Small packers and contract packers still fold cartons by hand. They want a collaborative box erector: a cell in which a six-axis robot arm takes flat blanks, opens them, closes and tapes the bottom, and hands the open box to a packer working beside it without a fence. Batches are short.

The cell also goes to shows and between packing lines, so the robot and its supplies must roll. We make and service the arm ourselves; a fault must be curable on site by changing one unit. Other tools must fit the arm later. Stop buttons must be in reach at two sides, and nobody may touch the tape's cutting edge by accident. It is a middle-priced product.

| Item | Target or limit |
|---|---|
| Volume | 30 cells a year |
| Carton | body 255 × 255 × 408 mm, flaps 126 mm, board 3 mm; flat 660 × 510 mm |
| Tape | 48 mm wide, 3 inch core, new roll 265 mm across |
| Output | at least 5 cartons a minute |
| Blanks per filling | at least 20 |
| Hand-over | packing table about 850 mm high |
| Arm payload | 5 kg, tool included |
| Tool face | ISO 9409-1-50-4-M6 |
| A person leaning | 150 N downward on the cell's fixed structure or the tool's body: no lasting bend, no tipping |
| Floor space | 1.6 × 2.0 m, supply lines aside |
| Mass | at most 180 kg without cartons and tape |
| Supplies | 230 V, 200 W on average; air at 5.5 bar |
| Arm sealing | IP54 |

# The design

## What the carton asks of the arm

The carton weighs only about 0.33 kg. The hard limits are payload, reach and a person leaning on things. At five a minute each carton has 12 s.

The arm must do the moving, and as little else as possible should be powered. That leads to three choices.

| Task | Chosen | Rejected, and why |
|---|---|---|
| Taping | Carton slides over a fixed head | Head carried by the arm: tool and carton take about 3.6 of the 5 kg, and a full tape roll alone weighs 2.2 kg |
| Closing flaps | Fixed curved rail and two bent rods | Powered flaps: four more drives with valves and sensors, for a motion that the arm makes anyway |
| Squaring the blank | Frame on the gripper swings 90° and pushes the next wall | Fixed opposing cups: one more station inside the floor limit |

## Everything within 817 mm

Shoulder to elbow is 425 mm and elbow to wrist 392.3 mm, 817 mm together. The arm stands between its stations: blanks at one end, and the folding and taping line alongside, 736 mm from the base axis.

Lifting a blank clear of the stack takes the wrist centre 796 mm from the shoulder. Along the fixture, the farthest place is the end of taping. There the wrist centre is 769 mm out and 142 mm above the shoulder, so 782 mm away. With the arm's foot at 675 mm this works; with the foot at 300 mm the same place would be 926 mm away.

The pedestal stands on a profile trolley with braked castors 540 mm apart across the trolley. A 440 × 440 × 35 mm steel base plate is the ballast: 0.44 × 0.44 × 0.035 × 7,850 = 53 kg. At 25 mm it would hold only 110 N m towards the cabinet, against the 128 of a person leaning. A wider trolley would save ballast but take floor space.

## Two joint sizes for six axes

Six different joints would mean six sets of spares. One size fails too: the large gear set weighs about 1.3 kg against 0.37 kg, and three of them at the wrist would load the shoulder. So axes 1 to 3 share one module and axes 4 to 6 another.

| N m at the joint | Large | Small |
|---|---|---|
| Weight in the cycle, estimated | 76 in passing | 11 in passing |
| Gear, rated / borne as a mean load | 87 / 140 | 10 / 14 |
| Drive's peak | 150 | 28 |
| Motor, rated, × 101 × 0.75 | 106 | 19 |
| Brake slips at | 182 | 35 |

Full speed is 180°/s, or 30 × 101 = 3,030 rpm at the motor, which is wound for 3,100. By rating the gear, not the motor, sets the limit; in a lasting hold the large motor does, at 106 N m.

Both gears are the high-torque version, which costs more but suits the same housings. The plain one bears 108 and 11 N m as a mean load. At full stretch 5 kg ask about 100 of the shoulder, which leaves little, and held out level 0.25 m from wrist 1's axis they ask 5 × 9.81 × 0.25 = 12 of the wrist, which is too much.

Each gear brings its own crossed roller bearing, so the housing needs no second output bearing. Links join by a spigot with radial screws and a clocking pin. When a large brake slips, each of eight M4 screws takes 182 / (8 × 0.051) = 446 N. At 150 N m the thread relief of the upper link's end sees about 12 MPa, so strength does not set the tubes' size.

Power and data run from board to board through bores of 19 and 8 mm. The air line is strapped outside. It allows the cycle's travel, not the two turns that each axis could make.

## Holding one wall, pushing the next

Four 40 mm bellows cups hold one wall. Two 16 × 50 mm air cylinders swing the frame. The weakest moment is the start of opening: 173 mm² × 0.55 MPa × 23.7 mm × 2 = 4.5 N m. At the outer bar, 292 mm from the hinge, that is 15 N. The strongest is halfway through closing: 201 mm² × 0.55 MPa × 35.4 mm × 2 = 7.8 N m, or 27 N there. That is mild for a hand, but nearer the hinge the force is far higher.

## Folding and taping without motors

The arm leans the carton 45° into the curved rail and rights it, which closes the front and rear flaps. The rods then close the side flaps beneath the rail.

- **Rail:** 60 × 8 mm, reaching 550 mm from its post. 150 N at the tip gives 82.5 N m / 640 mm³ = 129 MPa in the full section, and at most 82.5 / 497 = 166 MPa at the lower screw hole, safe in S355. Slots in the post set its height.
- **Rods:** 12 mm. 150 N at the tip gives about 267 MPa with torsion, so S235 would yield; they are 42CrMo4.

The tape head has linked entry and exit arms. One spring, stretched 50 mm at 1.5 N/mm, returns both with 75 N. The knife has its own arm, held down by the carton. At rest a guard stands 25 mm above its teeth, and 21 once a push has taken up the latch's play: 0.8 × 206 / 40 = 4 mm. Behind the guard's 8 mm slot ISO 13857 asks for 20. Drawn at exactly 8, the printed slot has no room for tolerance. The knife's holder is 6 mm thick for this; one of 7 mm would need a 9.5 mm slot, and that asks for 80. This holds from above only: the slot's side towards the knife arm is open, and there the teeth lie 9 mm in and 8 mm down from the arm's outer edge, √(9² + 8²) = 12 mm away. A latch locks the guard until a carton presses the latch's finger, so a push on the guard alone does not bare the blade.

## Making thirty a year

| Pieces | Material | Process and what it asks |
|---|---|---|
| Joint housings, elbow | A356 | Sand-cast; stock on machined faces |
| Flanges, tube ends, foot | 6061-T6 | Turned; few set-ups for concentric seats |
| Rotor shafts | C45 | Turned, seal track hardened, ground |
| Joint caps, knife guard, tape guide | PA12 | Printed; no mould to pay for |
| Trolley, stack posts, gripper frame | 6063-T6 profile | Sawn, some drilled or tapped |
| Pedestal, fixture frame, stop post | S235 | Sawn or laser-cut, the base plate flame-cut and drilled; welded, powder-coated |
| Cabinet | DC01, 1.5 mm | Laser-cut, bent, welded |
| Tape head plates / arms | S355 | Laser-cut; coated / zinc-plated |
| Deck strips | 6061-T6 | Milled, grooved for the rods |

Gears, frameless motors, bearings, encoders, pneumatics and the cabinet's controls are bought. Shims take up the welded fixture's width where the tape head sits.

## Power, stops and wiring

The cabinet hangs on the pedestal. A 600 W, 48 V supply feeds the drives. One large axis at peak torque and full speed would take 150 × 3.14 / 0.75 = 628 W at its motor, more than the supply gives, so the controller must limit even a single axis. Smaller supplies give 24 and 12 V. One stop button is on a post of its own on the trolley, another on the fixture's tall post at the opposite side. Both are 642 mm up, where ISO 13850 asks for 0.6 to 1.7 m; the cabinet ends at 383 + 150 = 533 mm, too low for the first. The tall post's lead has a plug under the cabinet, so that nobody unwires it beside 230 V; while it is out, its stop counts as pressed. Either button halts the arm, then opens two contactors and dumps the air; without power, springs raise the brake pins.

## Assembly and service

1. Build each joint on the bench: motor, shaft, seal, gear and flange from the output end; brake, encoders and board from the cap end.
2. Bolt pedestal to trolley, then join the arm from the foot outward. Cores pass singly and click into their plugs afterwards.
3. Fit gripper, cabinet, stop post and door.
4. Lower the tape head into its cradles, then fit the deck strips.
5. Bolt fixture to trolley and blank stack to fixture.

A faulty joint comes out whole once its cap is off, the cores are released from their plugs, and its bands and radial screws are removed.

## Against the brief

| Target | Verdict |
|---|---|
| 30 a year, middle price | Processes suit; not costed |
| Carton and tape | Sizes met: tray 660 × 510 mm, hub for 3 inch cores, a new roll goes in past the frame's uprights with 7.5 mm to spare; folding to be tested |
| 5 a minute | To be tested: moves total about 9.4 s, as the 240° turn back to the stack takes at least 240 / 180 = 1.3 s, leaving at most 2.6 s for vacuum and release |
| 20 blanks | Met: 26, but they last only five minutes |
| Table at 850 mm | Met: carton arrives with its bottom near 870 mm |
| 5 kg payload | Gear met, motor not shown: at full stretch about 100 N m estimated, under the 140 that the gear bears as a mean load, but too near the motor's 106. It must be worked out from weighed parts before release; above 106 the large motor must be stronger. Held out level, 5 kg must stay within 0.25 m of wrist 1's axis, which makes 12 N m against 14 |
| Tool face | Met: four M6 on a 50 mm circle, 31.5 mm centring bore, 6 mm pin hole |
| 150 N lean | Rail (at most 166 MPa) and rods (267 MPa) hold; the rods' screws are not shown to: if friction gives way, 16 N m of twist bends each M5 core at 8,000 / 6.4 = 1,250 MPa, so the rods need a key or flat in their grooves. On the tool's carrier plate 150 N × 0.271 m = 41 N m, so the wrist's brake slips and the tool sinks; at full stretch the shoulder's slips too, 150 × 1.09 + 100 = 263 N m against 182. Where the arm comes to rest is to be worked out and tested. Tipping to be tested with the trolley loose and towards the cabinet, its weaker side; estimate 195 N m holding against 128 away from the cabinet, and towards it, where the cabinet's 15 kg pull the other way, 195 − 2 × 15 × 9.81 × 0.17 = 145 |
| Floor space | Met as it stands: about 1.35 × 1.66 m; at hand-over the carton swings beyond that, over the table |
| 180 kg | Estimate 170 kg; to be weighed |
| 230 V, 200 W; 5.5 bar | Voltage met; the cylinders are worked out at 5.5 bar; the ejectors' vacuum there and average power to be tested |
| IP54 | Gaskets, bands and slide rings fitted, but a 1.2 mm ring in a 1.5 mm gap leaves 0.3 mm open, so each output needs a touching seal; to be tested |
| Robot rolls | Met once it is unbolted from the fixture and the post buttons' lead is unplugged; the fixture has plain legs and must be carried, and taught places need checking afterwards |
| Two stops | Met: two, on opposite sides, each 642 mm above the floor |
| Repair by changing one unit | Met for the joints; the arm beyond a faulty one comes off first |
| No fence | Missed: within 7.8 / 140 = 0.056 m of its hinge the gripper's frame pushes with more than 140 N. Elsewhere to be tested: the drives measure motor current, but contact forces are not proven |
| Cutting edge | Missed: from above the guard's slot keeps fingertips off the teeth only if it prints no wider than 8 mm; at its open side they lie only 12 mm away, where 20 are asked; and a hand that holds the latch's finger down and also pushes the arm can still bare the edge |

Other weak spots: wrist 1 passes its gear's rating of 10 N m during the cycle, because the gripper's stem is long; the gear's life at 11 N m is still to be worked out. The gripper's swinging frame is not meant to be leaned on: 150 N at its outer bar would put 0.9 kN on each cylinder pivot. Whether it counts as the tool's body must be asked of the buyer; if so, the pivots must be strengthened.

## Next steps

The model below has none of these yet, and all three hold up its release. So do the rods' key or flat, the outputs' touching seals and the proof of the large motor, all named in the table above.

1. **Latch:** one hand must no longer be able to press the latch's finger and the arm together. To be worked out is where the finger can stand, or what can shield it, so that only a carton frees the guard.
2. **Gripper:** cover the frame's first 60 mm from the hinge. Beyond, 7.8 / 0.06 = 130 N stays under the 140 N of ISO/TS 15066. To be worked out is the cover's shape: it must pass the hinge blocks and cylinders as the frame swings, and let the carton's wall lie flat on the bars.
3. **Guard:** shield the slot's open side above the knife arm, so that the teeth are 20 mm out of reach there too, and draw the slot narrower, so that no print exceeds 8 mm. To be worked out is the shield's shape: it must pass the knife's holder as the guard sinks, and stay clear of the carton.

design.py (build123d, millimetres) builds the pieces and their assembly, and ends with product, the parts list, where each made piece names the folder of its shop programs. Its other words: bodies: what moves as one, the first standing still; joins: how the copies of a body hold; joints: a tree, each at 0 in the pose drawn; stops: copies that meet at the end of a range; loops: pins that close a linkage; couples: gears, screws, belts and cables; springs: their two ends; cables: drawn only; order: each copy with the way it comes from, and how far; show: about six seconds of the product at work; beside: lies by the product; yearly: how many are made in a year; spec: the ratings, loads, sizes and flows of such a product; drives: what moves each axis; tools: tool points with their payload. Part 1 of 5:

FILE: design.py
"""Collaborative box erector: a six-axis arm on a trolley, a frame gripper, a folding and taping fixture and a blank stack."""
import math
from collections import defaultdict
from types import SimpleNamespace

from build123d import *


# ---- Arm ----
MOUNT = 675  # the foot's face above the floor
SHOULDER_H, UPPER_L, FORE_L, WRIST_OFFSET, FLANGE_REACH = 89.2, 425, 392.3, 109.2, 82.3
POSE = dict(base=-21, shoulder=103, elbow=-115.5, wrist1=11.5, wrist2=146, wrist3=-3)
RATIO = 101
JOINT_GAP, SLIDE_RING_T = 1.5, 1.2
SEAM_SLANT, GASKET_T, GASKET_GAP, CAP_WALL = 11, 3, 2, 2.2
SKIRT_WALL, CAST_STOCK, CAST_R = 3, 1.5, 3
SPIGOT_PLAY, PRESS, BOND, BAND_STRETCH = 0.06, 0.03, 0.05, 0.023
CLOCK_PIN, CLOCK_PIN_L, CLOCK_PIN_Z, NOTCH_W, HEAD_SINK = 3, 8, 2.8, 3.1, 0.3
# Heights above a joint's back wall
PIN_TOP, GUIDE_TOP, STAR_Z, STAR_T, NUT_T, DISC_Z, DISC_H, POST_H, BOARD_T, CAP_POST_H = 6.5, 6.3, 7.3, 2, 4, 15, 4, 25, 1.6, 10
PIN_D, GUIDE_D, GUIDE_SEAT, PIN_SPRING_D, PIN_SPRING_WIRE, PIN_SPRING_L, BRAKE_STROKE, STAR_ARMS, STAR_ARM_W = 8, 11, 6, 4, 0.25, 4.5, 3, 6, 3
NUT_WALL, BRAKE_PLUG, TOOL_PLUG = 4, (4, 6, 5), (4, 17, 4)
SOLENOID_FEET = [(1, -12), (1, 12)]
LEAD_IN, BUSH_WALL, BOARD_NOTCH, READER = 0.5, 1.5, 12, (4, 6, 5)
SEAL_RECESS, DIAPHRAGM_ROOM, LIP_PLAY, WINDING_GAPS = 2.6, 1, 0.2, (0.9, 1.5)  # behind the flexspline's brim, and at each end of the motor
WAVES = 3  # of the spring behind the rear rotor bearing
PLUG, LEAD_HOLE = (6, 12, 5), 8.5  # the motor's plug passes the back wall end on
# The bus's crimp plugs lie flat in right-angle headers. The cores pass the cable tubes one by one with their contacts on, and are clicked in afterwards.
# Columns and rows of poles; the header's length, width and height; length mated; height over the latch; the header's pegs, from the wires' end; its pins: behind the pegs, row to row, hole
BUS_PLUG = SimpleNamespace(name="Bus plug", pitch=4.2, columns=2, rows=(2.9, 7.1), header=(12.8, 9.6, 10), mated=23.9, latch=13, pegs=[(17.7, 0)], pins=(7.3, 5.5, 1.8))  # Mini-Fit 5557 in 5569
WRIST_PLUG = SimpleNamespace(name="Wrist plug", pitch=3, columns=2, rows=(2.2, 5.2), header=(9.9, 9.7, 7.4), mated=17.6, latch=10.3, pegs=[(12.3, 0)], pins=(4.32, 3, 1))  # Micro-Fit 43025 in 43045
END_PLUG = SimpleNamespace(name="End plug", pitch=3, columns=4, rows=(2.2,), header=(9.9, 15.7, 4.4), mated=17.6, latch=7, pegs=[(12.3, -2.35), (12.3, 2.35)], pins=(4.32, 3, 1))  # Micro-Fit 43645 in 43650
PLUG_PEG_D, CORE_BEND, CORE_PITCH, OVER_BUSH, OUT_PLUG_ANGLE, OUT_PLUG_LEAD = 3, 6, 2.2, 4.2, 145, 8


class Module(SimpleNamespace):
    """One size of joint. Its axis is z, with the cap at +z and the output at -z; the branch leaves along +x."""

    def __init__(self, **sizes):
        super().__init__(**sizes)
        self.out = self.end + JOINT_GAP  # the next link's collar bears here
        self.face = self.flange_t - self.out  # the circular spline bears on the output flange here
        self.seat = self.face + self.gear_l  # the flexspline's brim bears on the housing here
        self.stack_z = self.seat + SEAL_RECESS + WINDING_GAPS[0] + self.overhang
        self.wall_z = self.stack_z + self.stack + self.overhang + WINDING_GAPS[1]
        self.deck = self.wall_z + self.wall_t  # the back wall's face toward the cap
        self.board_z = self.deck + POST_H
        self.nose = -self.out - self.spigot_l
        self.room_d = self.d - 2 * SKIRT_WALL
        self.band_w = self.port - self.d / 2 - self.blend - 0.5
        self.band_bore = round(self.collar * (1 - BAND_STRETCH))
        self.screw_z = self.spigot_l / 2 + 0.2
        self.post_angles = [(k + 0.5) * 360 / self.posts for k in range(self.posts)]
        self.brake_angle, self.lead_angle = 360 / self.posts, -360 / self.posts
        self.board_turn = self.lead_angle + 90  # the board is drawn with its motor plug at the bottom
        self.lead_r = self.stator_d / 2 - self.rim - 2.2
        self.lead_hole_r = self.lead_r + 2 - LEAD_HOLE / 2
        self.seal_plate_d, self.brake_plug_r = self.race + 2, self.post_r - 2
        self.notch_r = self.board_d / 2 - 1.5  # leads pass the board's rim here
        self.in_plug = Rot(0, 0, 180 + self.board_turn) * Pos(self.tube_d / 2 + 5.5, 0)
        self.out_plug = Pos(self.notch_r, 0) * Rot(0, 0, OUT_PLUG_ANGLE) * Pos(OUT_PLUG_LEAD, 0)
        self.bush_d = self.tube_d + 2 * BUSH_WALL
        self.brake_plug_angle = self.brake_angle - 25
        self.socket = Pos(self.port, 0, 0) * Rot(0, 90, 0)


# The gears have the bolt circles of SHG-25-2SH and SHG-14-2SH hat units
LARGE = Module(
    name="Large", d=120, end=60.5, port=74, top=70, seam=49, blend=3, crown=(10, 7), collar=114, posts=4, post_r=49, plug=BUS_PLUG,
    spigot=102, spigot_l=11, m=4, screws=8, flange_d=108, flange_t=6, dish=88, hub=50,
    gear_d=110, gear_l=37, gear_pcd=102, ring_l=17, race=93, spline_d=85, spline_t=12, spline_pcd=77, pitch_d=63.5, gear_screws=12, spline_screws=16,
    bearing=(30, 42, 7), wave=(41.6, 35, 2, 0.5), cam_bore=32, seal=(35, 47, 7), shaft_bore=22, tube_d=21, star_seat=28, disc_seat=26,
    stator_d=85, stack=13, overhang=5.5, stator_bore=63, rotor_bore=51, rim=2.2, wall_t=10.5,
    pin_r=34, slip_l=1.4, board_d=108, disc_d=50, reader_angle=135, magnet_d=29, gear_screw=25, output_screw=14, collar_screw=12, cap_screw=12)
SMALL = Module(
    name="Small", d=75, end=43.2, port=50, top=56, seam=38, blend=2, crown=(7, 8), collar=71, posts=3, post_r=28, plug=WRIST_PLUG,
    spigot=62, spigot_l=9, m=3, screws=6, flange_d=67, flange_t=4, dish=52, hub=32,
    gear_d=70, gear_l=23.5, gear_pcd=64, ring_l=14, race=57, spline_d=50, spline_t=7, spline_pcd=44, pitch_d=35.6, gear_screws=8, spline_screws=8,
    bearing=(17, 26, 5), wave=(25.6, 21.4, 1.4, 0.3), cam_bore=18.5, seal=(20, 28, 4), shaft_bore=11, tube_d=10, star_seat=15, disc_seat=13,
    stator_d=50, stack=8, overhang=4, stator_bore=35, rotor_bore=26, rim=1.6, wall_t=8,
    pin_r=21, slip_l=0.6, board_d=66, disc_d=29, reader_angle=75, magnet_d=16, gear_screw=20, output_screw=10, collar_screw=10, cap_screw=8)
SLEEVE_WALL, SEAT_RING_L, POST_BOSS_D, CABLE_WAY_W, SEAL_RAMP = 4, 14, 10, 14, 4
WRIST_STEP = SMALL.port + SMALL.out
FORE_OFFSET = WRIST_OFFSET - WRIST_STEP
FOOT_D, FOOT_PCD, FOOT_RIM, FOOT_SEAT, FOOT_NOTCH, FOOT_CABLE_Z, FOOT_CABLE_ANGLE = 149, 132, 13, 8, 15, 6.8, 200
FOOT_H = SHOULDER_H - LARGE.out
CABLE_CLAMP, CLAMP_R, CLAMP_SCREW_Y, CLAMP_POCKET, CLAMP_DEPTH = (10, 28, 3), 55, 9, (20, 31, 4), 4  # seated, the bar squeezes the 8 mm jacket to 6.9
BUSH_SEAT = (10, 9)
UPPER_TUBE = SimpleNamespace(d=86, wall=3.7, thread=80, flare=26, joint=LARGE, span=UPPER_L - 2 * LARGE.port)
ELBOW_PORT, ELBOW_DROP = 90, LARGE.port - FORE_OFFSET
FORE_TUBE = SimpleNamespace(d=75, wall=3.2, thread=70, flare=4, joint=SMALL, span=FORE_L - ELBOW_PORT - SMALL.port)
TUBE_PITCH, TUBE_THREAD_L, TUBE_RELIEF = 1.5, 16, 3
# Control sections of the elbow piece, outside and inside: x, z at the throat; x, z at the back; half the width
ELBOW_SKIN = [(60, -11, -60, -11, 60), (60, -18, -60, -78, 60), (66, -22, -5, -97, 41), (80, -22, 80, -97, 37.5)]
ELBOW_ROOM = [(55, -16, -55, -16, 55), (57, -23, -52, -75, 54), (63, -27, -3, -92, 36.5), (75, -27, 75, -92, 32.5)]
TOOL_L = FLANGE_REACH - SMALL.out
TOOL_FACE_D, TOOL_NOSE, TOOL_PCD, TOOL_RECESS, TOOL_RECESS_L = 63, 6.5, 50, 31.5, 6  # ISO 9409-1-50-4-M6
TOOL_ROOM_D, TOOL_ROOM_L, TOOL_BOARD_D, TOOL_POST_R, TOOL_POST_H, TOOL_SOCKET_Z, TOOL_LEAD_R = 58, 23, 56, 20, 3, 17, 20
END_PLUG_AT = Rot(0, 0, -90) * Pos(CORE_BEND + 1, 0)  # on the tool board
HOSE_D = 12  # polyurethane tube 12 x 8
STRAPS = [("Black strap", 285), ("White strap", 240), ("White strap", 195)]  # along the upper link
FORE_STRAP_AT = 225

# ---- Carton and gripper; the gripper's z is the tool axis, its y the crease ----
CARTON_W, CARTON_H, CARTON_T, FLAP = 255, 660, 3, 126
CREASE = CARTON_H / 2 - FLAP
OUTER_CREASE, FLAT_BLANK = CREASE + CARTON_T + 0.5, 89.5
WALLS = [("near", 90, OUTER_CREASE), ("rear", 0, CREASE), ("far", 270, OUTER_CREASE), ("front", 180, CREASE)]  # the cups hold the first
CARTON_Z, CUP_H, BAR, CARRIER_T = 250, 36, 20, 5
CARRIER_X, CARRIER_Y, CUP_X, CARRIER_SCREW_X = (-120, 115), 91.5, (-75, 50), (-96, 25)
BAR_Z = CARTON_Z - CUP_H - BAR / 2
STEM_L, STEM_D, STEM_FLANGE_T, STEM_PCD, STEM_PILOT = BAR_Z - BAR / 2 - CARRIER_T, 30, 8, 20, 10
STEM_BORE, STEM_HEAD = 24, 28
CARRIER_WINDOWS = [((68, 0), 44, 130), ((-46, 0), 44, 56), ((-85, -66), 44, 22), ((-85, 66), 44, 22)]
HINGE = (CARTON_W / 2 + 0.5 + BAR / 2, CARTON_Z - 32)  # x, z
CLIP_GROOVE, CLIP_D, CLIP_T = 5, 11, 0.7  # DIN 6799
CLEVIS_W, CYLINDER_PORTS = 12, (14, 104)  # ISO 8140 and ISO 6432, with M5 ports
HINGE_PIN, BLOCK_T, BLOCK_SCREW_X = 6, 10, (80, CARRIER_X[1] - BAR / 2)
FRAME_IN = CARRIER_Y + BAR / 2 + BLOCK_T + 1.2  # half the room between the frame's long bars
FRAME_BARS = (22, 292)  # the cross bars, from the hinge
LEVER_T, LEVER_THROW, STROKE, CYLINDER_X, CYLINDER_EYE = 4, 25, 50, -59, 12.2
MID_STROKE = 66  # the piston's magnet, from the cylinder's pivot; a reed switch lies over it at either end of the stroke
CYLINDER_Y = FRAME_IN + BAR + LEVER_T / 2
HINGE_GRIP = FRAME_IN + BAR / 2 + LEVER_T - CARRIER_Y  # lever, long bar and hinge block
ROD_END = (HINGE[0] + LEVER_THROW, HINGE[1] - LEVER_THROW)
CYLINDER_L = math.dist(ROD_END, (CYLINDER_X, BAR_Z))
AIR_UNITS = {"Fold valve": ((70, 20, 28), [(-85, 0, 90)]), "Ejector": ((75, 18, 32), [(-12, -45, 0), (-12, 45, 0)]),
             "Air distributor": ((72, 20, 16), [(-109, 0, 90)]), "Junction box": ((70, 20, 18), [(103, 0, 90)])}  # size; x, y, turn
EAR, EAR_T = 6, 1.5

# ---- Trolley, pedestal and controller ----
PROFILE = 40
SLOTS = {40: (8.2, 4.5, 20, 12.25, 6.8), 20: (5.6, 1.8, 11, 5.9, 4.2)}  # opening, lip, room, depth, core hole
RAIL_WASHER, FRAME_WASHER = (23, 8.4, 4), (15, 5.3, 1.2)  # they span a slot's room and bear on the profile's corners
TRACK, CASTOR_RAIL_L, CASTOR_Y, SPACER_RAIL_L, RAIL_BOLT_Y = 540, 730, 335, 270, 70
CASTOR_D, CASTOR_W, CASTOR_H, CASTOR_TRAIL, CASTOR_HEAD = 75, 25, 100, 30, 44
LONG_RAIL_Y = (SPACER_RAIL_L - PROFILE) / 2
BASE_PLATE, BASE_BOLT_X, BASE_Z = (440, 440, 35), 145, CASTOR_H - PROFILE  # the plate is the ballast for the outstretched arm
TOP_PLATE, COLUMN_D, COLUMN_WALL = (220, 220, 10), 140, 4
COLUMN_Z = BASE_Z + BASE_PLATE[2]
COLUMN_L = MOUNT - TOP_PLATE[2] - COLUMN_Z
COLUMN_VENT_D, COLUMN_VENT_Z = 8, 420
GUSSET_T, FOOT_GUSSET, HEAD_GUSSET, PANEL = 6, (85, 130), (36, 80), (45, 120, 220)
REGULATOR, REGULATOR_AT = (120, 40, 50), (30, 125)
HANGER, HANGER_Z, HANGER_SCREW_Y = (400, 40, 6), 120, 185
BOX_W, BOX_H, BOX_DEPTH, BOX_Z, SHEET_T, BEND_R, BOX_LIP = 475, 300, 218, 383, 1.5, 2, 20
DOOR_DEPTH, DOOR_LAP, DOOR_GAP, DOOR_SEAL_T, LOCK_X, DOOR_HINGE_Y, PEG_AT, NAME_PLATE = 20, 3, 2.7, 4, -198, 100, (83, -11), (150, 60, 35)
DOOR_W, DOOR_H = BOX_W + 2 * DOOR_LAP, BOX_H + 2 * DOOR_LAP
NAME_PLATE_T = 1.2
PEG_W, PEG_PITCH, CONTACTS_D, CONTACTS_L = 50, 30, 28, 30
HOOD, HOOD_T, HOOD_AT, FAN_D, FAN_T, FAN_HOLES = 120, 14, (80, 70), 76, 25, 71.5
BACK_PLATE, GLANDS_X, POST_SOCKET_X, ARM_SOCKET_X, PENDANT_X, GLAND_Z, HANDLE_X = (430, 257, 6), (20, 100, -100), 60, -60, -140, 110, 60
FLOOR_HOLES_X, POST_PLUG_L, ARM_PLUG_L, EARTH_ROW = (*GLANDS_X, POST_SOCKET_X, ARM_SOCKET_X, PENDANT_X), 52, 70, [(160 - 30 * k, -40) for k in range(6)]
BOX_UNITS = {"Drive supply": ((225, 124, 41), (-65, 62, 0)), "Computer": ((130, 100, 45), (79, -68, 0)), "Safety controller": ((150, 100, 50), (-86, -58, 0)),
             "Brake resistor": ((62, 40, 20), (-194.5, -62, 90)), "Mains breaker": ((36, 80, 70), (184, -48, 0))}  # size; x, y and turn on the back plate
# Enclosed supplies, screwed on from behind: size, length of the terminals' end, their pitch, M3 threads in the base, place on the back plate
SUPPLIES = {"Control supply": SimpleNamespace(size=(99, 82, 30), step=17, pitch=9.5, holes=[(-37, -31), (-37, 31), (37, -31), (37, 31)], at=(105, 75)),
            "Logic supply": SimpleNamespace(size=(78, 51, 28), step=14, pitch=7.62, holes=[(-27.5, 0), (27.5, 0)], at=(182, 73))}
SUPPLY_POLES, SUPPLY_THREAD_L = ("L", "N", "earth", "minus", "plus"), 2

# ---- Folding fixture and tape head ----
TUBE, TUBE_WALL, TUBE_R, PLUG_T = 40, 2, 3, 4
FIXTURE_X, FIXTURE_W, FIXTURE_TOP, CROSS_Y = 736, 490, 170, (-840, 145, 585)
UPRIGHT_X, DECK_Z, DECK_T, UPRIGHT_CAP_T, TALL_POST_TOP = 94, 600, 20, 6, 845
DECK_W, DECK_Y, NOSE_L, NOSE_W, NOSE_LAND = 100, (-290, 680), 150, 40, 3
DECK_IN = UPRIGHT_X - DECK_W / 2
# Each plough starts outside and below a hanging side flap, and converges and rises into a groove of the deck
ROD_D, ROD_X, ROD_Y, ROD_SCREWS_Y = 12, DECK_IN + 10, (-310, -60), (-150, -80)
PLOUGH_L, PLOUGH_BEND, PLOUGH_DIP, PLOUGH_R = 260, 29, 30, 60  # the near one mirrors the far one
GROOVE_W, GROOVE_DEPTH = ROD_D + 0.1, ROD_D + 0.5
RAIL_W, RAIL_T, RAIL_R, RAIL_TOP, RAIL_END, RAIL_BOLTS = 60, 8, 80, 835, -270, (715, 815)
RAIL_EDGE_R = 1  # of the round-edged flat bar
RAIL_TRAVEL = (-39, 6)  # down and up in the post's slots
RAIL_Z = DECK_Z + 5  # its underside: the side flaps close between rail and deck
STOP_Z, START_Z, BUTTON_PLATE, BUTTON_SCREW_PITCH, POST_LEAD_Z = 642, 602, (34, 104), 90, 230  # on the tall post's outer side
APRON_X, APRON_T, APRON_Z, SPARE_HOLES = 103.5, 5, (470, 574), [(176, 482), (302, 480), (387, 506)]
SHIM, CRADLE_T, APRON_HOLE, APRON_WASHER = (13, 28, 2), 10, 8, (12, 6.4, 1.6)  # shims of 1 to 3 take up the welded frame's width
DOCK_Y, DOCK_PLATE, DOCK_BOLT_Y, DOCK_SLOT, DOCK_ARM_W, LUG_W, TIE_T = -305, (120, 40), 45, (15, 9), 50, 30, 6  # the ties to trolley and stack
# Places in the tape head are y, z
HEAD_ROOM, HEAD_PLATE_T, HEAD_Y, HEAD_Z = 76, 5, (165, 680), (464, 598)
HEAD_MOUNTS = [(200, 490), (285, 510), (330, 499), (360, 499), (430, 535)]
HEAD_RESTS = [HEAD_MOUNTS[0], HEAD_MOUNTS[-1]]  # these standoffs lie in cradles until the screws are in
ENTRY_ROLLER, EXIT_ROLLER, ROLLER_D, ROLLER_L = (325, 657), (558, 657), 32, 60
ENTRY_PIVOT, EXIT_PIVOT, LATCH_PIVOT, HEAD_TIE = (225, 512), (658, 512), (185, 565), (480, 532)
LATCH_FINGER, LATCH_CRANK, LATCH_ANCHOR, LATCH_SWING = (265, 612), (185, 537), (250, 505), 14
FINGER_W, STRUT_W, HEEL_R, LATCH_GAP, LATCH_SPRING_D, LATCH_SPRING_WIRE = 12, 8, 42.5, 0.8, 12, 1
ARM_HUB_D, ARM_HUB_SEAT, ARM_BOSS_D, WRAP_D = 22, (19, 5.4), 30, 30
ARM_BUSH, ARM_BUSH_FLANGE, END_PLAY = (12, 10), (18, 1), 0.1  # outside and length of a flanged bush for a 10 shaft
CLUTCH_AT, ENTRY_KNEE, EXIT_KNEES = (325, 586), (345, 612), [(558, 586), (538, 612)]  # the arms are cranked so that only their rollers meet the carton
ENTRY_CRANK, EXIT_CRANK, ARM_SWING = (221, 547), (643, 480), 33
KNIFE_CRANK, KNIFE_SKID, KNIFE_SWING = (227, 477), [(340, 590), (388, 613), (444, 623)], 9
KNIFE_R, KNIFE_ANGLE, KNIFE_TIP, KNIFE_W, KNIFE_SCREW_PITCH = 206, 23.5, 23, 58, 12  # about the entry pivot
BUFFER, BUFFER_REACH, BUFFER_SPARE = (24, 6.4, 11), 96, 1  # the knife arm's buffer, its place along the arm, and the room that the slot leaves for its squeeze
GUARD_RADII, GUARD_ANGLES, WEB_T = (190.5, 202.1, 210.1, 214), (25, 37), 3
GUIDE_SHOE, GUIDE_FINGER = [(330, 604), (353, 604), (343, 636), (317.5, 636)], [(325, 606), (327, 606), (320, 624), (318, 624)]
GUIDE_SCREWS = [ENTRY_KNEE, (337, 629)]
ARM_T, ARM_W, SKID_W, LINK_T, SPACER_D, JOURNAL_D = 6, 20, 14, 3, 14, 10
CORE_D, CLUTCH_ROLLER_D, CLUTCH, AXLE_L, AXLE_RECESS = 24, 20, (12, 8.03, 22), 55, (14, 6)
AXLE_UNDER = 0.005  # 8 h6, the shaft of the roller clutch HFL0822
SPRING_D, SPRING_WIRE, SPRING_SPAN = 16, 2, 178
ROLL_AT, ROLL_D, TAPE_W, TAPE_CORE = (425, 233), 265, 48, 76.4  # a 3 inch core, 76.2 to 77
HUB_D, HUB_AXLE_L, HUB_PAD, HUB_WASHER, HUB_SPRING_L = 75.6, 70, (44, 10.5, 1.5), (20, 10.5, 2), 15
HUB_L, HUB_SPRING_D, HUB_SPRING_WIRE = 63, 15, 1.6
PLUNGERS, PLUNGER, PLUNGER_BALL, PLUNGER_SINK = 3, (8, 16), 4.5, 0.4

# ---- Blank stack ----
STACK_AT, STACK_H, BLANKS, TRAY_T = (50, -725), 208, 26, 8
STACK_POSTS = [("Stack post", -40, CARTON_W + 21), ("Stack post", CARTON_H / 2 + 21, 210), ("Short stack post", CARTON_H / 2 + 21, -150)]  # from the stack's middle
STACK_POST_L, SHORT_POST_L, POST_BRACKET, BRACKET_T, BRACKET_Z, BRACKET_BOLTS, BAR_CLAMP_Z = 495, 290, (76, 36), 6, 245, (20, 60), 352

PITCH = {2: 0.4, 3: 0.5, 4: 0.7, 5: 0.8, 6: 1, 8: 1.25, 10: 1.5, 12: 1.75}
G18, G18_PITCH = 9.73, 0.907  # G1/8
SUNK_HEAD = 2.24  # ISO 10642, times the thread
UP = (Align.CENTER, Align.CENTER, Align.MIN)
CUT = Mode.SUBTRACT
SIDES = (-1, 1)


# ================= Features =================
def polar(r, angle):
    return r * math.cos(math.radians(angle)), r * math.sin(math.radians(angle))


def circle_of(d, count):
    """Places on a bolt circle, half a step off the x axis."""
    return [polar(d / 2, (k + 0.5) * 360 / count) for k in range(count)]


def at(origin, z=(0, 0, 1), x=None):
    return Location(Plane(origin, x_dir=x, z_dir=z))


def outline(points, plane=Plane.XY):
    """A closed sketch; a third number breaks that corner, by a chamfer, or by a radius if it is negative."""
    with BuildSketch(plane) as sketch:
        Polygon(*[p[:2] for p in points], align=None)
        for x, y, size in (p for p in points if len(p) > 2):
            corner = sketch.vertices().sort_by_distance((x, y, 0))[0]
            chamfer(corner, size) if size > 0 else fillet(corner, -size)
    return sketch.sketch


def turn(points, mode=Mode.ADD):
    revolve(outline(points, Plane.XZ), Axis.Z, mode=mode)


def rod(d, z0, z1, xy=(0, 0), mode=Mode.ADD):
    with Locations((*xy, z0)):
        Cylinder(d / 2, z1 - z0, align=UP, mode=mode)


def block(xs, ys, zs, mode=Mode.ADD):
    with Locations((min(xs), min(ys), min(zs))):
        Box(*(abs(b - a) for a, b in (xs, ys, zs)), align=Align.MIN, mode=mode)


def hexagon(flats, z0, z1, mode=Mode.ADD):
    extrude(outline(circle_of(flats / math.cos(math.pi / 6), 6), Plane.XY.offset(z0)), z1 - z0, dir=(0, 0, 1), mode=mode)


def strip(a, b, width, mode=Mode.ADD):
    """A round-ended bar from a to b, in a sketch."""
    with Locations(((a[0] + b[0]) / 2, (a[1] + b[1]) / 2)):
        SlotCenterToCenter(math.dist(a, b), width, rotation=math.degrees(math.atan2(b[1] - a[1], b[0] - a[0])), mode=mode)


def hole(place, d, depth, along=(0, 0, -1), tap=False, ream=False, sink=0, blind=False, pitch=None):
    return SimpleNamespace(at=Vector(place), along=Vector(along), d=d, depth=depth, tap=tap, ream=ream, sink=sink, blind=blind, pitch=pitch or PITCH.get(d))


def drill(holes):
    """Cuts a table of holes; under a blind thread the core hole runs three pitches on."""
    for h in holes:
        with Locations(Plane(h.at - h.along * 0.2, z_dir=h.along)):
            Cylinder(h.d / 2, h.depth + 0.2, align=UP, mode=CUT)
            if h.tap and h.blind:
                Cylinder((h.d - h.pitch) / 2, h.depth + 3 * h.pitch + 0.2, align=UP, mode=CUT)
            if h.sink:
                Cone(h.sink / 2 + 0.2, 1, h.sink / 2 - 0.8, align=UP, mode=CUT)


def radial(frame, r, angle, z):
    """A place on a cylinder about the frame's z, with its own z pointing outward."""
    return frame * at((*polar(r, angle), z), (*polar(1, angle), 0), (0, 0, 1))


def hole_at(place, *sizes, **kind):
    return hole(place.position, *sizes, along=-Plane(place).z_dir, **kind)


def ring(outer, bore, height):
    with BuildPart() as part:
        rod(outer, 0, height)
        rod(bore, 0, height, mode=CUT)
    return part.part


def turned(points, holes=()):
    with BuildPart() as part:
        turn(points)
        drill(holes)
    return part.part


def plate(points, thickness, holes=()):
    with BuildPart() as part:
        extrude(outline(points), thickness, dir=(0, 0, 1))
        drill(holes)
    return part.part


def oblong(length, width, r=0):
    return [(x * length / 2, y * width / 2, *([-r] if r else [])) for x, y in ((-1, -1), (1, -1), (1, 1), (-1, 1))]


# ================= The coupling between links: a spigot in a collar, radial screws and a clocking pin =================
def screw_angles(j):
    return [(k + 0.5) * 360 / j.screws for k in range(j.screws)]


def collar_holes(j, socket=Location()):
    return [hole_at(radial(socket, j.collar / 2, a, -j.screw_z), j.m + 0.4, (j.collar - j.spigot) / 2 + 0.3, sink=SUNK_HEAD * j.m + 2 * HEAD_SINK) for a in screw_angles(j)]


def collar_notch(j, socket=Location()):
    with Locations(radial(socket, j.spigot / 2 - 0.5, 0, -CLOCK_PIN_Z)):
        Box(2 * CLOCK_PIN_Z, NOTCH_W, (j.collar - j.spigot) / 2 + 1, align=UP, mode=CUT)


def spigot_holes(j, bore, shoulder=Location()):
    wall = (j.spigot - bore) / 2 + 0.3
    return [*(hole_at(radial(shoulder, j.spigot / 2, a, -j.screw_z), j.m, wall, tap=True) for a in screw_angles(j)),
            hole_at(radial(shoulder, j.spigot / 2, 0, -CLOCK_PIN_Z), CLOCK_PIN - 0.02, wall, ream=True)]


# ================= Joint modules =================
def seam_plane(j, lift=0):
    return Plane(Pos(0, 0, j.seam) * Rot(0, -SEAM_SLANT, 0)).offset(lift)


def housing_skin(j, stock=0):
    """Barrel and branch, blended, and cut on a slant under the cap."""
    with BuildPart() as skin:
        with Locations(Rot(0, 0, 180)):
            Cylinder(j.d / 2, 2 * j.d)
        with Locations(Plane.YZ):
            Cylinder(j.collar / 2, j.port + stock, align=UP, rotation=(0, 0, 90))
        fillet([e for e in skin.edges() if e.geom_type not in (GeomType.LINE, GeomType.CIRCLE)], j.blend)
        split(bisect_by=Plane.XY.offset(-j.end - stock))
        split(bisect_by=seam_plane(j, stock), keep=Keep.BOTTOM)
    return skin.part


def housing_room(j, reach=5):
    """The cored room under the cap and in the branch"""
    sleeve, wall = j.stator_d + 2 * SLEEVE_WALL, j.room_d / 2 - CAST_STOCK
    floor = j.seat + SEAT_RING_L if j is LARGE else j.deck + CAST_STOCK
    with BuildPart() as room:
        with Locations(Plane.YZ):
            Cylinder(j.spigot / 2 - 2, j.port + reach, align=UP)
        rod(j.d, -j.end, floor, mode=CUT)
        turn([(0, floor), (wall, floor, -CAST_R), (wall, j.top + reach), (0, j.top + reach)])
        if j is LARGE:  # the motor sits in a sleeve, tied to the wall by the posts' bosses
            turn([(0, floor - 1), (wall, floor - 1), (wall - 4, floor), (sleeve / 2, floor, -CAST_R), (sleeve / 2, j.deck + CAST_STOCK), (0, j.deck + CAST_STOCK)], CUT)
            for angle in j.post_angles:
                with Locations(Rot(0, 0, angle)):
                    block((j.stator_d / 2, j.d / 2 - 1), (-POST_BOSS_D / 2, POST_BOSS_D / 2), (floor, j.deck + CAST_STOCK), CUT)
        else:  # a way for the cables past the motor
            block((sleeve / 2, j.d / 2 + 2), (-CABLE_WAY_W / 2, CABLE_WAY_W / 2), (-4, floor + 1))
    return room.part


def housing_bores(j):
    """Diameter and floor of each step from the output end: gear, seal plate, stator, windings, bearing, shaft"""
    return [(j.gear_d + 0.04, j.seat), (j.seal_plate_d, j.seat + SEAL_RECESS), (j.stator_d + BOND, j.stack_z + j.stack), (j.stator_d - 2 * j.rim, j.wall_z),
            (j.bearing[1], j.wall_z + j.bearing[2] + j.wave[2]), (j.wave[1], j.deck + 2)]


def housing_mouths(j):
    """Lead-ins for the gear, the stator and the bearing"""
    return [(j.gear_d, -j.end), (j.stator_d, j.seat + SEAL_RECESS), (j.bearing[1], j.wall_z)]


def brake_place(j):
    return Rot(0, 0, j.brake_angle) * Pos(j.pin_r, 0, j.deck)


def gear_holes(j):
    return [hole((*p, j.seat), j.m, j.gear_screw - j.ring_l + 1.2, (0, 0, 1), tap=True, blind=True) for p in circle_of(j.gear_pcd, j.gear_screws)]


def deck_holes(j):
    feet = [(brake_place(j) * Pos(*p)).position for p in SOLENOID_FEET]
    return [*(hole((*polar(j.post_r, a), j.deck), 3, 7, tap=True, blind=True) for a in j.post_angles),
            *(hole(p, 3, 5, tap=True, blind=True) for p in feet),
            hole((brake_place(j) * Pos(0, 0, -GUIDE_SEAT)).position, 2, j.wall_t - GUIDE_SEAT),  # vents the brake pin
            hole((*polar(j.lead_hole_r, j.lead_angle), j.deck), LEAD_HOLE, j.wall_t)]


def housing(j):
    skin, room = housing_skin(j), housing_room(j)
    with BuildPart() as part:
        add(skin)
        add(room, mode=CUT)
        for d, floor in housing_bores(j):
            rod(d, -j.end, floor, mode=CUT)
        for d, mouth in housing_mouths(j):
            turn([(0, mouth - 3), (d / 2 + LEAD_IN + 3, mouth - 3), (d / 2 - LEAD_IN, mouth + 2 * LEAD_IN), (0, mouth + 2 * LEAD_IN)], CUT)
        rod(GUIDE_D, j.deck - GUIDE_SEAT, j.top, polar(j.pin_r, j.brake_angle), CUT)
        rod(j.room_d, j.deck, j.top, mode=CUT)
        collar_bore(j, j.socket)
        drill(gear_holes(j) + deck_holes(j) + collar_holes(j, j.socket))
    return part.part


def collar_bore(j, socket=Location()):
    with Locations(socket):
        rod(j.spigot, -j.spigot_l - 0.5, 0, mode=CUT)
        with Locations((0, 0, -1)):
            Cone(j.spigot / 2 - 0.5, j.spigot / 2 + 0.5, 1, align=UP, mode=CUT)
    collar_notch(j, socket)


def cap(j):
    r, (across, down) = j.d / 2, j.crown
    post_top, screw_seat = j.board_z + BOARD_T + CAP_POST_H, j.top - 5

    def shape(wall):
        return outline([(0, 0), (r - wall, 0), (r - wall, j.top - down - wall / 2, wall - 7), (r - across - wall / 2, j.top - wall, wall - 9), (0, j.top - wall)], Plane.XZ)

    with BuildPart() as part:
        revolve(shape(0), Axis.Z)
        revolve(shape(CAP_WALL), Axis.Z, mode=CUT)
        with BuildPart():  # pillars that reach down over the posts
            for angle in j.post_angles:
                rod(9, post_top - 1, j.top, polar(j.post_r, angle))
            revolve(shape(CAP_WALL / 2), Axis.Z, mode=Mode.INTERSECT)
        split(bisect_by=seam_plane(j, GASKET_GAP))
        for angle in j.post_angles:
            place = polar(j.post_r, angle)
            rod(6.6, post_top - 1, post_top, place, CUT)
            rod(3.4, post_top, j.top, place, CUT)
            rod(6.4, screw_seat, j.top, place, CUT)
    return part.part


def cap_gasket(j):
    stretch = 1 / math.cos(math.radians(SEAM_SLANT))
    with BuildPart() as part:
        with BuildSketch():
            SlotOverall(j.d * stretch - 0.6, j.d - 0.4)
            SlotOverall(j.room_d * stretch - 0.6, j.room_d - 0.4, mode=CUT)
        extrude(amount=GASKET_T)
    return part.part


def output_flange_outline(j):
    spigot, pocket = (j.spigot - SPIGOT_PLAY) / 2, j.face - j.bearing[2] - 0.5
    bearing, tube = j.bearing[1] / 2 + 0.01, (j.tube_d + BOND) / 2
    return [(tube - 0.5, j.nose, 0.4), (spigot, j.nose, 0.5), (spigot, -j.out), (j.flange_d / 2, -j.out), (j.flange_d / 2, j.face + 2, 0.5),
            (j.spline_d / 2 + 0.02, j.face + 2, 0.4), (j.spline_d / 2 + 0.02, j.face), (bearing, j.face, 0.4), (bearing, pocket), (bearing - 2, pocket),
            (bearing - 2, pocket - 1), (tube, pocket - 1, 0.3), (tube, j.nose + 1.5), (tube - 0.5, j.nose + 1.5)]


def output_holes(j):
    return [hole((*p, -j.out), j.m + 0.4, j.flange_t, (0, 0, 1)) for p in circle_of(j.spline_pcd, j.spline_screws)]


def output_flange(j):
    with BuildPart() as part:
        turn(output_flange_outline(j))
        with BuildSketch(Plane.XY.offset(j.nose)):
            Circle(j.dish / 2)
            Circle(j.hub / 2, mode=CUT)
        extrude(amount=j.spigot_l, mode=CUT)
        drill(output_holes(j) + spigot_holes(j, j.dish, Pos(0, 0, -j.out)))
    return part.part


def rotor_shaft_seats(j):
    """The ground diameters: bearings, wave generator and seal track"""
    return j.bearing[0] + 0.01, j.cam_bore + PRESS, j.seal[0]


def rotor_shaft_outline(j, stock=0):
    """From the output end: bearing, wave generator, seal, magnets, bearing, star wheel and its nut, encoder disc"""
    bore, hub, (journal, cam, seal) = j.shaft_bore / 2, (j.rotor_bore - BOND) / 2, (d / 2 + stock for d in rotor_shaft_seats(j))
    start, end = j.face - j.bearing[2] - 0.5, j.deck + DISC_Z + DISC_H
    return [(bore, start), (journal, start, 0.4), (journal, j.face - 0.5), (cam, j.face - 0.5, 0.3), (cam, j.face + j.spline_t), (seal, j.face + j.spline_t + SEAL_RAMP),
            (seal, j.stack_z - 2), (hub + 1.5, j.stack_z - 2), (hub + 1.5, j.stack_z), (hub, j.stack_z), (hub, j.stack_z + j.stack, 0.5),
            (j.bearing[0] / 2 + 1.4, j.stack_z + j.stack), (j.bearing[0] / 2 + 1.4, j.wall_z), (journal, j.wall_z), (journal, j.deck + STAR_Z),
            (j.star_seat / 2, j.deck + STAR_Z), (j.star_seat / 2, j.deck + DISC_Z, 0.5), (j.disc_seat / 2, j.deck + DISC_Z), (j.disc_seat / 2, end, 0.3), (bore, end)]


def seal_boss(j):
    return j.seal[1] + 4.4


def seal_plate_outline(j):
    shaft, seal, boss, rim, low = j.seal[0] / 2 + 1, j.seal[1] / 2, seal_boss(j) / 2, (j.seal_plate_d - SPIGOT_PLAY) / 2, -j.seal[2]
    return [(shaft, 0), (seal, 0), (seal, low, 0.4), (boss, low, 0.4), (boss, LIP_PLAY), (rim, LIP_PLAY), (rim, SEAL_RECESS, 0.5), (shaft, SEAL_RECESS)]


def seal_plate(j):
    """Relieved behind the flexspline's diaphragm, which warps as the gear runs; its lip is trapped under the bolted brim"""
    with BuildPart() as part:
        turn(seal_plate_outline(j))
        with BuildSketch():
            Circle(j.race / 2)
            Circle(seal_boss(j) / 2, mode=CUT)
        extrude(amount=DIAPHRAGM_ROOM, mode=CUT)
    return part.part


def wave_spring(j):
    """Free it is 4 high (small: 3.2), so over a stack of -0.25 to +0.5 it preloads the rotor's bearings with 85 to 56 N (46 to 29)"""
    outer, inner, fitted, thickness = j.wave
    rise = fitted + 0.2 - thickness
    with BuildPart() as part:
        for k in range(2 * WAVES):
            sections = [Rot(0, 0, (180 * k + phase) / WAVES) * Pos((outer + inner) / 4, 0, (thickness + rise - polar(rise, 180 * k + phase)[0]) / 2) for phase in range(0, 181, 30)]
            loft([outline(oblong((outer - inner) / 2, thickness), Plane(place * Rot(90, 0, 0))) for place in sections])
    return part.part


def cable_tube_length(j):
    return j.board_z + BOARD_T - j.nose - 1.5


def tube_bush_outline(j):
    """In the drive board: it centres the cable tube's top and its ring to the reader, and its lip keeps the cores off the tube's rim"""
    bore, seat, lip = j.tube_d / 2 + 0.03, j.bush_d / 2 + 0.04, BOARD_T + 0.5
    return [(bore, -1.2, 0.5), (seat + 1, -1.2), (seat + 1, 0), (seat, 0), (seat, lip + 1.5, 0.4), (bore - 1, lip + 1.5, 0.8), (bore - 1, lip), (bore, lip)]


def star_wheel(j):
    with BuildPart() as part:
        with BuildSketch():
            Circle(j.star_seat / 2 + NUT_WALL + 0.5)
            for tip in circle_of(2 * j.pin_r - 3 - STAR_ARM_W, STAR_ARMS):
                strip((0, 0), tip, STAR_ARM_W)
            Circle(j.star_seat / 2 + 0.1, mode=CUT)
        extrude(amount=STAR_T)
    return part.part


def ring_nut(j):
    with BuildPart() as part:
        with BuildSketch():
            Circle(j.star_seat / 2 + NUT_WALL)
            Circle(j.star_seat / 2, mode=CUT)
            with PolarLocations(j.star_seat / 2 + NUT_WALL, 4):
                Rectangle(3, 4, mode=CUT)  # for a hook spanner
        extrude(amount=NUT_T)
    return part.part


PIN_FOOT = 0.5 - GUIDE_SEAT
BRAKE_PIN_OUTLINE = [(0, PIN_FOOT), (PIN_D / 2 - 0.03, PIN_FOOT, 0.3), (PIN_D / 2 - 0.03, PIN_TOP, 0.3), (0, PIN_TOP)]
BRAKE_PIN_HOLES = [hole((0, 0, PIN_TOP), 2, 3.8, tap=True, blind=True), hole((0, 0, PIN_FOOT), PIN_SPRING_D + 0.3, PIN_SPRING_L - 0.5, (0, 0, 1), blind=True)]
PIN_GUIDE_OUTLINE = [(PIN_D / 2, -GUIDE_SEAT), ((GUIDE_D + PRESS) / 2, -GUIDE_SEAT, 0.5), ((GUIDE_D + PRESS) / 2, GUIDE_TOP, 0.3), (PIN_D / 2, GUIDE_TOP)]


def make_large_housing(): return housing(LARGE)
def make_small_housing(): return housing(SMALL)
def make_large_cap(): return cap(LARGE)
def make_small_cap(): return cap(SMALL)
def make_large_gasket(): return cap_gasket(LARGE)
def make_small_gasket(): return cap_gasket(SMALL)
def make_large_output_flange(): return output_flange(LARGE)
def make_small_output_flange(): return output_flange(SMALL)
def make_large_rotor_shaft(): return turned(rotor_shaft_outline(LARGE))
def make_small_rotor_shaft(): return turned(rotor_shaft_outline(SMALL))
def make_large_seal_plate(): return seal_plate(LARGE)
def make_small_seal_plate(): return seal_plate(SMALL)
def make_large_cable_tube(): return ring(LARGE.tube_d, LARGE.tube_d - 2, cable_tube_length(LARGE))
def make_small_cable_tube(): return ring(SMALL.tube_d, SMALL.tube_d - 2, cable_tube_length(SMALL))
def make_large_star_wheel(): return star_wheel(LARGE)
def make_small_star_wheel(): return star_wheel(SMALL)
def make_large_slide_ring(): return ring(LARGE.d - 0.5, LARGE.flange_d + 0.4, SLIDE_RING_T)
def make_small_slide_ring(): return ring(SMALL.d - 0.5, SMALL.flange_d + 0.4, SLIDE_RING_T)
def make_large_band(): return ring(LARGE.d, LARGE.band_bore, LARGE.band_w)
def make_small_band(): return ring(SMALL.d, SMALL.band_bore, SMALL.band_w)
def make_large_ring_nut(): return ring_nut(LARGE)
def make_small_ring_nut(): return ring_nut(SMALL)
def make_brake_pin(): return turned(BRAKE_PIN_OUTLINE, BRAKE_PIN_HOLES)
def make_brake_pin_guide(): return turned(PIN_GUIDE_OUTLINE)
def make_brake_spring(): return ring(PIN_SPRING_D, PIN_SPRING_D - 2 * PIN_SPRING_WIRE, PIN_SPRING_L)
def make_large_tube_bush(): return turned(tube_bush_outline(LARGE))
def make_small_tube_bush(): return turned(tube_bush_outline(SMALL))


# Bought parts of a joint, gear and motor in the joint's own coordinates
def flexspline(j):
    r, low = j.pitch_d / 2, j.face + 0.5
    return turned([(r - 0.6, low), (r, low), (r, j.seat - 0.6), (j.race / 2, j.seat - 0.6), (j.race / 2, j.seat - 2.5), (j.gear_d / 2, j.seat - 2.5), (j.gear_d / 2, j.seat, 0.4), (r - 0.6, j.seat)],
                  [hole((*p, j.seat), j.m + 0.4, 3) for p in circle_of(j.gear_pcd, j.gear_screws)])


def roller_track(j, play):
    r, z = j.race / 2 + play, j.seat - j.ring_l / 2 - 1
    return [(r, j.seat - j.ring_l), (r, z - 3), (r + 1.2, z), (r, z + 3)]


def gear_outer_ring(j):
    return turned([*roller_track(j, 0.04), (j.race / 2 + 0.04, j.seat - 2.5), (j.gear_d / 2, j.seat - 2.5), (j.gear_d / 2, j.seat - j.ring_l)],
                  [hole((*p, j.seat), j.m + 0.4, j.ring_l) for p in circle_of(j.gear_pcd, j.gear_screws)])


def circular_spline(j):
    r, teeth = j.pitch_d / 2 + 0.05, j.face + j.spline_t
    return turned([(r, j.face), (j.spline_d / 2, j.face, 0.5), (j.spline_d / 2, j.seat - j.ring_l), *roller_track(j, 0), (j.race / 2, j.seat - 3), (r + 1.5, j.seat - 3), (r + 1.5, teeth), (r, teeth)],
                  [hole((*p, j.face), j.m, j.output_screw - j.flange_t + 1.5, (0, 0, 1)) for p in circle_of(j.spline_pcd, j.spline_screws)])


def wave_generator(j):
    bore, r, low, high = j.cam_bore / 2, j.pitch_d / 2 - 0.65, j.face + 0.5, j.face + j.spline_t
    return turned([(bore, low), (r, low), (r, high), (r - 1, high), (r - 1, high - 1), (r - 4, high - 1), (r - 4, high), (bore, high, 0.3)])


def stator(j):
    with BuildPart() as part:
        rod(j.stator_d, j.stack_z, j.stack_z + j.stack)
        rod(j.stator_bore, j.stack_z, j.stack_z + j.stack, mode=CUT)
        with Locations((0, 0, j.stack_z)), PolarLocations((j.stator_d + j.stator_bore) / 4 - 1, 18):
            Box(3, 3, j.stack, align=UP, mode=CUT)
    return part.part


def windings(j):
    with BuildPart() as part:
        for z in (j.stack_z - j.overhang, j.stack_z + j.stack):
            rod(j.stator_d - 2 * j.rim - 2, z, z + j.overhang)
        rod(j.stator_bore + 1, j.seat, j.wall_z, mode=CUT)
        with Locations((0, 0, j.stack_z)), PolarLocations((j.stator_d + j.stator_bore) / 4 - 1, 18):
            Box(3, 3, j.stack, align=UP)
    return part.part


def magnet_rotor(j):
    bore, r = j.rotor_bore / 2, j.stator_bore / 2 - 0.6
    return turned([(bore, j.stack_z, 0.4), (r, j.stack_z), (r, j.stack_z + j.stack), (bore, j.stack_z + j.stack)])


def bearing_ring(j, outer):
    bore, outside, width = j.bearing[0] / 2, j.bearing[1] / 2, j.bearing[2]
    seat, track = (outside, bore + 1.9) if outer else (bore, bore + 1.85)
    return turned([(seat, 0, 0.3), (track, 0), (track, width / 2 - 1.2), (track - 0.6, width / 2), (track, width / 2 + 1.2), (track, width), (seat, width, 0.3)])


def lip_seal(j):
    shaft, r, w = j.seal[0] / 2, j.seal[1] / 2 + 0.1, j.seal[2]
    return turned([(r, -w), (r, 0, 0.4), (shaft + 1, 0), (shaft, -w / 2), (shaft + 1.5, -w * 0.75), (shaft + 2, -1), (r - 1, -1), (r - 1, -w)])


def cable_bush(j):
    r = j.tube_d / 2 - 0.5
    return turned([(r - 0.4, j.nose - 1, 0.4), (r + 1.5, j.nose - 1), (r + 1.5, j.nose), (1.03 * r, j.nose), (1.03 * r, j.nose + 1.5), (r - 0.4, j.nose + 1.5)])


def encoder_disc(j):
    bore = (j.disc_seat + BOND) / 2
    return turned([(bore, 0, 0.3), (bore + 3, 0), (bore + 3, DISC_H - 1), (j.disc_d / 2, DISC_H - 1), (j.disc_d / 2, DISC_H), (bore, DISC_H)])


def make_solenoid():
    with BuildPart() as part:
        block((-2, 4.5), (-15.5, 15.5), (0, 1))
        block((0, 4.5), (-8, 8), (0, 12))
        block((-2, 4.5), (-7, 7), (0, 11), CUT)
        rod(11, 11, 23)
        rod(5.1, 13, 19 + BRAKE_STROKE, mode=CUT)
        rod(2.2, 11, 13, mode=CUT)
        drill([hole((*p, 1), 3.2, 1) for p in SOLENOID_FEET])
    return part.part


def make_solenoid_plunger():
    return turned([(0, 3.5), (1, 3.5), (1, 13), (2.5, 13), (2.5, 19), (0, 19)])


def make_reader():
    return plate(oblong(*READER[:2]), READER[2])


def plug(size):
    with BuildPart() as part:
        Box(*size, align=UP)
        block((size[0] / 2 - 1, size[0] / 2), (-1.5, 1.5), (1.5, size[2]), CUT)  # key
    return part.part


def bus_plug(p):
    """Plug and header, mated; the wires enter at x = 0."""
    length, width, height = p.header
    half = p.columns * p.pitch / 2 + 0.4
    with BuildPart() as part:
        block((p.mated - length, p.mated), (-width / 2, width / 2), (0, height))
        block((0, p.mated - length), (-half, half), (0.2, height - 0.2))
        block((2, p.mated - length / 2), (-1.7, 1.7), (height - 0.2, p.latch))
        with Locations(*((0, 0, z) for z in p.rows)), GridLocations(1, p.pitch, 1, p.columns):
            Box(2, p.pitch - 0.6, p.pitch - 0.6, mode=CUT)
    return part.part


# ================= Foot, links and tool flange; each collar's face is at z = 0 =================
FOOT_OUTLINE = [(LARGE.spigot / 2 - 2, -FOOT_H, 0.5), (FOOT_D / 2, -FOOT_H, 0.5), (FOOT_D / 2, FOOT_RIM - FOOT_H), (LARGE.d / 2, -LARGE.spigot_l - 0.5), (LARGE.collar / 2, -LARGE.spigot_l - 0.5),
                (LARGE.collar / 2, 0, 0.5), (LARGE.spigot / 2, 0, 0.5), (LARGE.spigot / 2, -LARGE.spigot_l - 0.5), (LARGE.spigot / 2 - 2, -LARGE.spigot_l - 0.5)]
FOOT_DOWELS = [(0, s * FOOT_PCD / 2) for s in SIDES]
DOWEL_HOLE, DOWEL_DEPTH, DOWEL_SLOT_L = 8.02, 8, 10  # one dowel locates, the other only clocks, in a slot
FOOT_BOLT_HOLES = [hole((*p, FOOT_SEAT - FOOT_H), 8.5, FOOT_SEAT) for p in circle_of(FOOT_PCD, 4)]
FOOT_CABLE = radial(Location(), FOOT_D / 2, FOOT_CABLE_ANGLE, FOOT_CABLE_Z - FOOT_H)
CLAMP_SEAT = Rot(0, 0, FOOT_CABLE_ANGLE) * Pos(CLAMP_R, 0, CLAMP_DEPTH - FOOT_H) * Rot(180, 0, 0)
CLAMP_ROOM = CLAMP_SEAT * Pos((CABLE_CLAMP[0] - CLAMP_POCKET[0]) / 2 + 1, 0)
CLAMP_HOLES = [hole((0, s * CLAMP_SCREW_Y, CABLE_CLAMP[2]), 3.4, CABLE_CLAMP[2], sink=SUNK_HEAD * 3) for s in SIDES]

FOOT_HOLES = [*collar_holes(LARGE), hole_at(FOOT_CABLE, 8.2, 26), hole_at(FOOT_CABLE, *BUSH_SEAT, blind=True), hole((*FOOT_DOWELS[0], -FOOT_H), DOWEL_HOLE, DOWEL_DEPTH, (0, 0, 1), ream=True, blind=True)]
CLAMP_THREADS = [hole_at(CLAMP_SEAT * Pos(0, s * CLAMP_SCREW_Y), 3, 8, tap=True, blind=True) for s in SIDES]


def make_foot():
    with BuildPart() as part:
        turn(FOOT_OUTLINE)
        with BuildSketch(Plane.XY.offset(FOOT_SEAT - FOOT_H)):  # seats of the bolts' heads
            for inner, outer in zip(circle_of(FOOT_PCD, 4), circle_of(FOOT_D + 10, 4)):
                strip(inner, outer, FOOT_NOTCH)
        extrude(amount=FOOT_H, mode=CUT)
        with BuildSketch(Plane.XY.offset(-FOOT_H)), Locations(FOOT_DOWELS[1]):
            SlotOverall(DOWEL_SLOT_L, DOWEL_HOLE, rotation=90)
        extrude(amount=DOWEL_DEPTH, mode=CUT)
        extrude(outline(oblong(*CLAMP_POCKET), Plane(CLAMP_ROOM)), CLAMP_DEPTH, dir=(0, 0, -1), mode=CUT)
        collar_notch(LARGE)
        drill(FOOT_BOLT_HOLES + FOOT_HOLES + CLAMP_THREADS)
        with Locations(FOOT_CABLE * Pos(0, 0, -BUSH_SEAT[1]) * Rot(180, 0, 0)):  # the drill's point
            Cone(BUSH_SEAT[0] / 2, 0, 0.3 * BUSH_SEAT[0], align=UP, mode=CUT)
    return part.part


def make_cable_clamp(): return plate(oblong(*CABLE_CLAMP[:2], 2), CABLE_CLAMP[2], CLAMP_HOLES)


def tube_length(t):
    return t.span - 2 * t.flare


def link_tube(t):
    with BuildPart() as part:
        rod(t.d, 0, tube_length(t))
        rod(t.d - 2 * t.wall, 0, tube_length(t), mode=CUT)
        for z in (0, tube_length(t) - TUBE_THREAD_L - TUBE_RELIEF):  # threads for the end flanges
            rod(t.thread, z, z + TUBE_THREAD_L + TUBE_RELIEF, mode=CUT)
    return part.part


def tube_end_outline(t):
    j, neck, top = t.joint, t.thread / 2, t.flare + TUBE_THREAD_L
    spigot = [(j.dish / 2, -j.spigot_l, 0.5), ((j.spigot - SPIGOT_PLAY) / 2, -j.spigot_l, 0.5), ((j.spigot - SPIGOT_PLAY) / 2, 0)]
    thread = [(t.d / 2, t.flare), (neck, t.flare), (neck, top, 1), (neck - 4, top, 0.5)]
    if j is LARGE:  # the upper link flares out to its housings
        return [*spigot, (j.collar / 2, 0), (j.collar / 2, 3), (t.d / 2, t.flare - 8, -18), *thread, (neck - 4, 12), (j.dish / 2, 2)]
    return [*spigot, (t.d / 2, 0), *thread, (neck - 4, t.flare + 3), (j.dish / 2, 2)]


def tube_end(t):
    with BuildPart() as part:
        turn(tube_end_outline(t))
        with BuildSketch(Plane.XY.offset(t.flare)):  # thread relief
            Circle(t.thread / 2 + 1)
            Circle(t.thread / 2 - 1.1, mode=CUT)
        extrude(amount=TUBE_RELIEF, mode=CUT)
        drill(spigot_holes(t.joint, t.joint.dish))
    return part.part


def make_upper_tube(): return link_tube(UPPER_TUBE)
def make_forearm_tube(): return link_tube(FORE_TUBE)
def make_upper_tube_end(): return tube_end(UPPER_TUBE)
def make_forearm_tube_end(): return tube_end(FORE_TUBE)


ELBOW_SOCKET = Pos(ELBOW_PORT, 0, -ELBOW_DROP) * Rot(0, 90, 0)


def elbow_body(inside=False, reach=0):
    """The reducing bend from the elbow's output to the forearm tube, or the room in it."""
    rows = ELBOW_ROOM if inside else ELBOW_SKIN
    quarters = [Face.make_bezier_surface([[(x, 0, z), (x, side * w, z), ((x0 + x1) / 2, side * w, (z0 + z1) / 2)] for x0, z0, x1, z1, w in rows for x, z in [(x1, z1) if rear else (x0, z0)]],
                                         [[1, math.sqrt(0.5), 1]] * len(rows)) for side in SIDES for rear in (False, True)]
    edges = ShapeList(e for face in quarters for e in face.edges())
    ends = [Face(Wire(edges.sort_by(axis)[-4:])) for axis in (Axis.Z, Axis.X)]
    with BuildPart() as body:
        add(Solid(Shell(quarters + ends)))
        for j, socket, neck in ((LARGE, Location(), -rows[0][1]), (SMALL, ELBOW_SOCKET, ELBOW_PORT - rows[-1][0])):
            with Locations(socket):
                rod(j.spigot - 4 if inside else j.collar, -neck, reach)
    return body.part


def make_elbow_piece():
    skin, room = elbow_body(), elbow_body(inside=True, reach=1)
    with BuildPart() as part:
        add(skin)
        add(room, mode=CUT)
        collar_bore(LARGE)
        collar_bore(SMALL, ELBOW_SOCKET)
        drill(collar_holes(LARGE) + collar_holes(SMALL, ELBOW_SOCKET))
    return part.part


TOOL_OUTLINE = [(0, TOOL_RECESS_L - TOOL_L), (TOOL_RECESS / 2, TOOL_RECESS_L - TOOL_L), (TOOL_RECESS / 2, -TOOL_L, 0.5), (TOOL_FACE_D / 2, -TOOL_L, 0.5), (TOOL_FACE_D / 2, TOOL_NOSE - TOOL_L),
                (SMALL.d / 2, TOOL_NOSE - TOOL_L, 2), (SMALL.d / 2, -10), (SMALL.collar / 2, -10), (SMALL.collar / 2, 0, 0.4), (SMALL.spigot / 2, 0, 0.5),
                (SMALL.spigot / 2, -SMALL.spigot_l - 0.5), (TOOL_ROOM_D / 2, -SMALL.spigot_l - 0.5), (TOOL_ROOM_D / 2, -TOOL_ROOM_L), (0, -TOOL_ROOM_L)]
TOOL_SOCKET = radial(Location(), SMALL.d / 2, 90, -TOOL_SOCKET_Z)
TOOL_HOLES = [*collar_holes(SMALL), *(hole((*p, -TOOL_L), 6, 9.6, (0, 0, 1), tap=True, blind=True) for p in circle_of(TOOL_PCD, 4)),
              hole((0, TOOL_PCD / 2, -TOOL_L), 6.02, 7, (0, 0, 1), ream=True, blind=True), hole_at(TOOL_SOCKET, 8, 9, tap=True, pitch=1),
              *(hole((s * TOOL_POST_R, 0, -TOOL_ROOM_L), 3, 6.5, tap=True, blind=True) for s in SIDES)]


def make_tool_flange():
    with BuildPart() as part:
        turn(TOOL_OUTLINE)
        collar_notch(SMALL)
        drill(TOOL_HOLES)
    return part.part


def board_notches(j):
    """Where the bus and the motor's leads come up to their sockets."""
    return [polar(j.board_d / 2, angle - j.board_turn) for angle in (0, j.lead_angle)]


def header_pins(p):
    return [(p.pegs[0][0] + p.pins[0] + row * p.pins[1], (k - (p.columns - 1) / 2) * p.pitch) for row in range(len(p.rows)) for k in range(p.columns)]


def header_holes(p, place):
    return [hole_at(place * Pos(*spot, BOARD_T), d, BOARD_T) for spots, d in ((p.pegs, PLUG_PEG_D), (header_pins(p), p.pins[2])) for spot in spots]


def drive_board(j):
    with BuildPart() as part:
        rod(j.board_d, 0, BOARD_T)
        for place in board_notches(j):
            rod(BOARD_NOTCH, 0, BOARD_T, place, CUT)
        drill([hole((0, 0, BOARD_T), j.bush_d, BOARD_T), *(hole((*polar(j.post_r, a - j.board_turn), BOARD_T), 3.2, BOARD_T) for a in j.post_angles)])
        for place in (j.in_plug, j.out_plug):
            drill(header_holes(j.plug, Rot(0, 0, -j.board_turn) * place))
    return part.part


def make_large_drive_board(): return drive_board(LARGE)
def make_small_drive_board(): return drive_board(SMALL)


def make_tool_board():
    with BuildPart() as part:
        rod(TOOL_BOARD_D, 0, BOARD_T)
        drill([hole((s * TOOL_POST_R, 0, BOARD_T), 3.2, BOARD_T) for s in SIDES] + header_holes(END_PLUG, END_PLUG_AT))
    return part.part


def make_tool_socket():
    with BuildPart() as part:
        rod(8, -7, 9)
        hexagon(10, 0, 3)
        rod(5.5, 4, 9, mode=CUT)
    return part.part
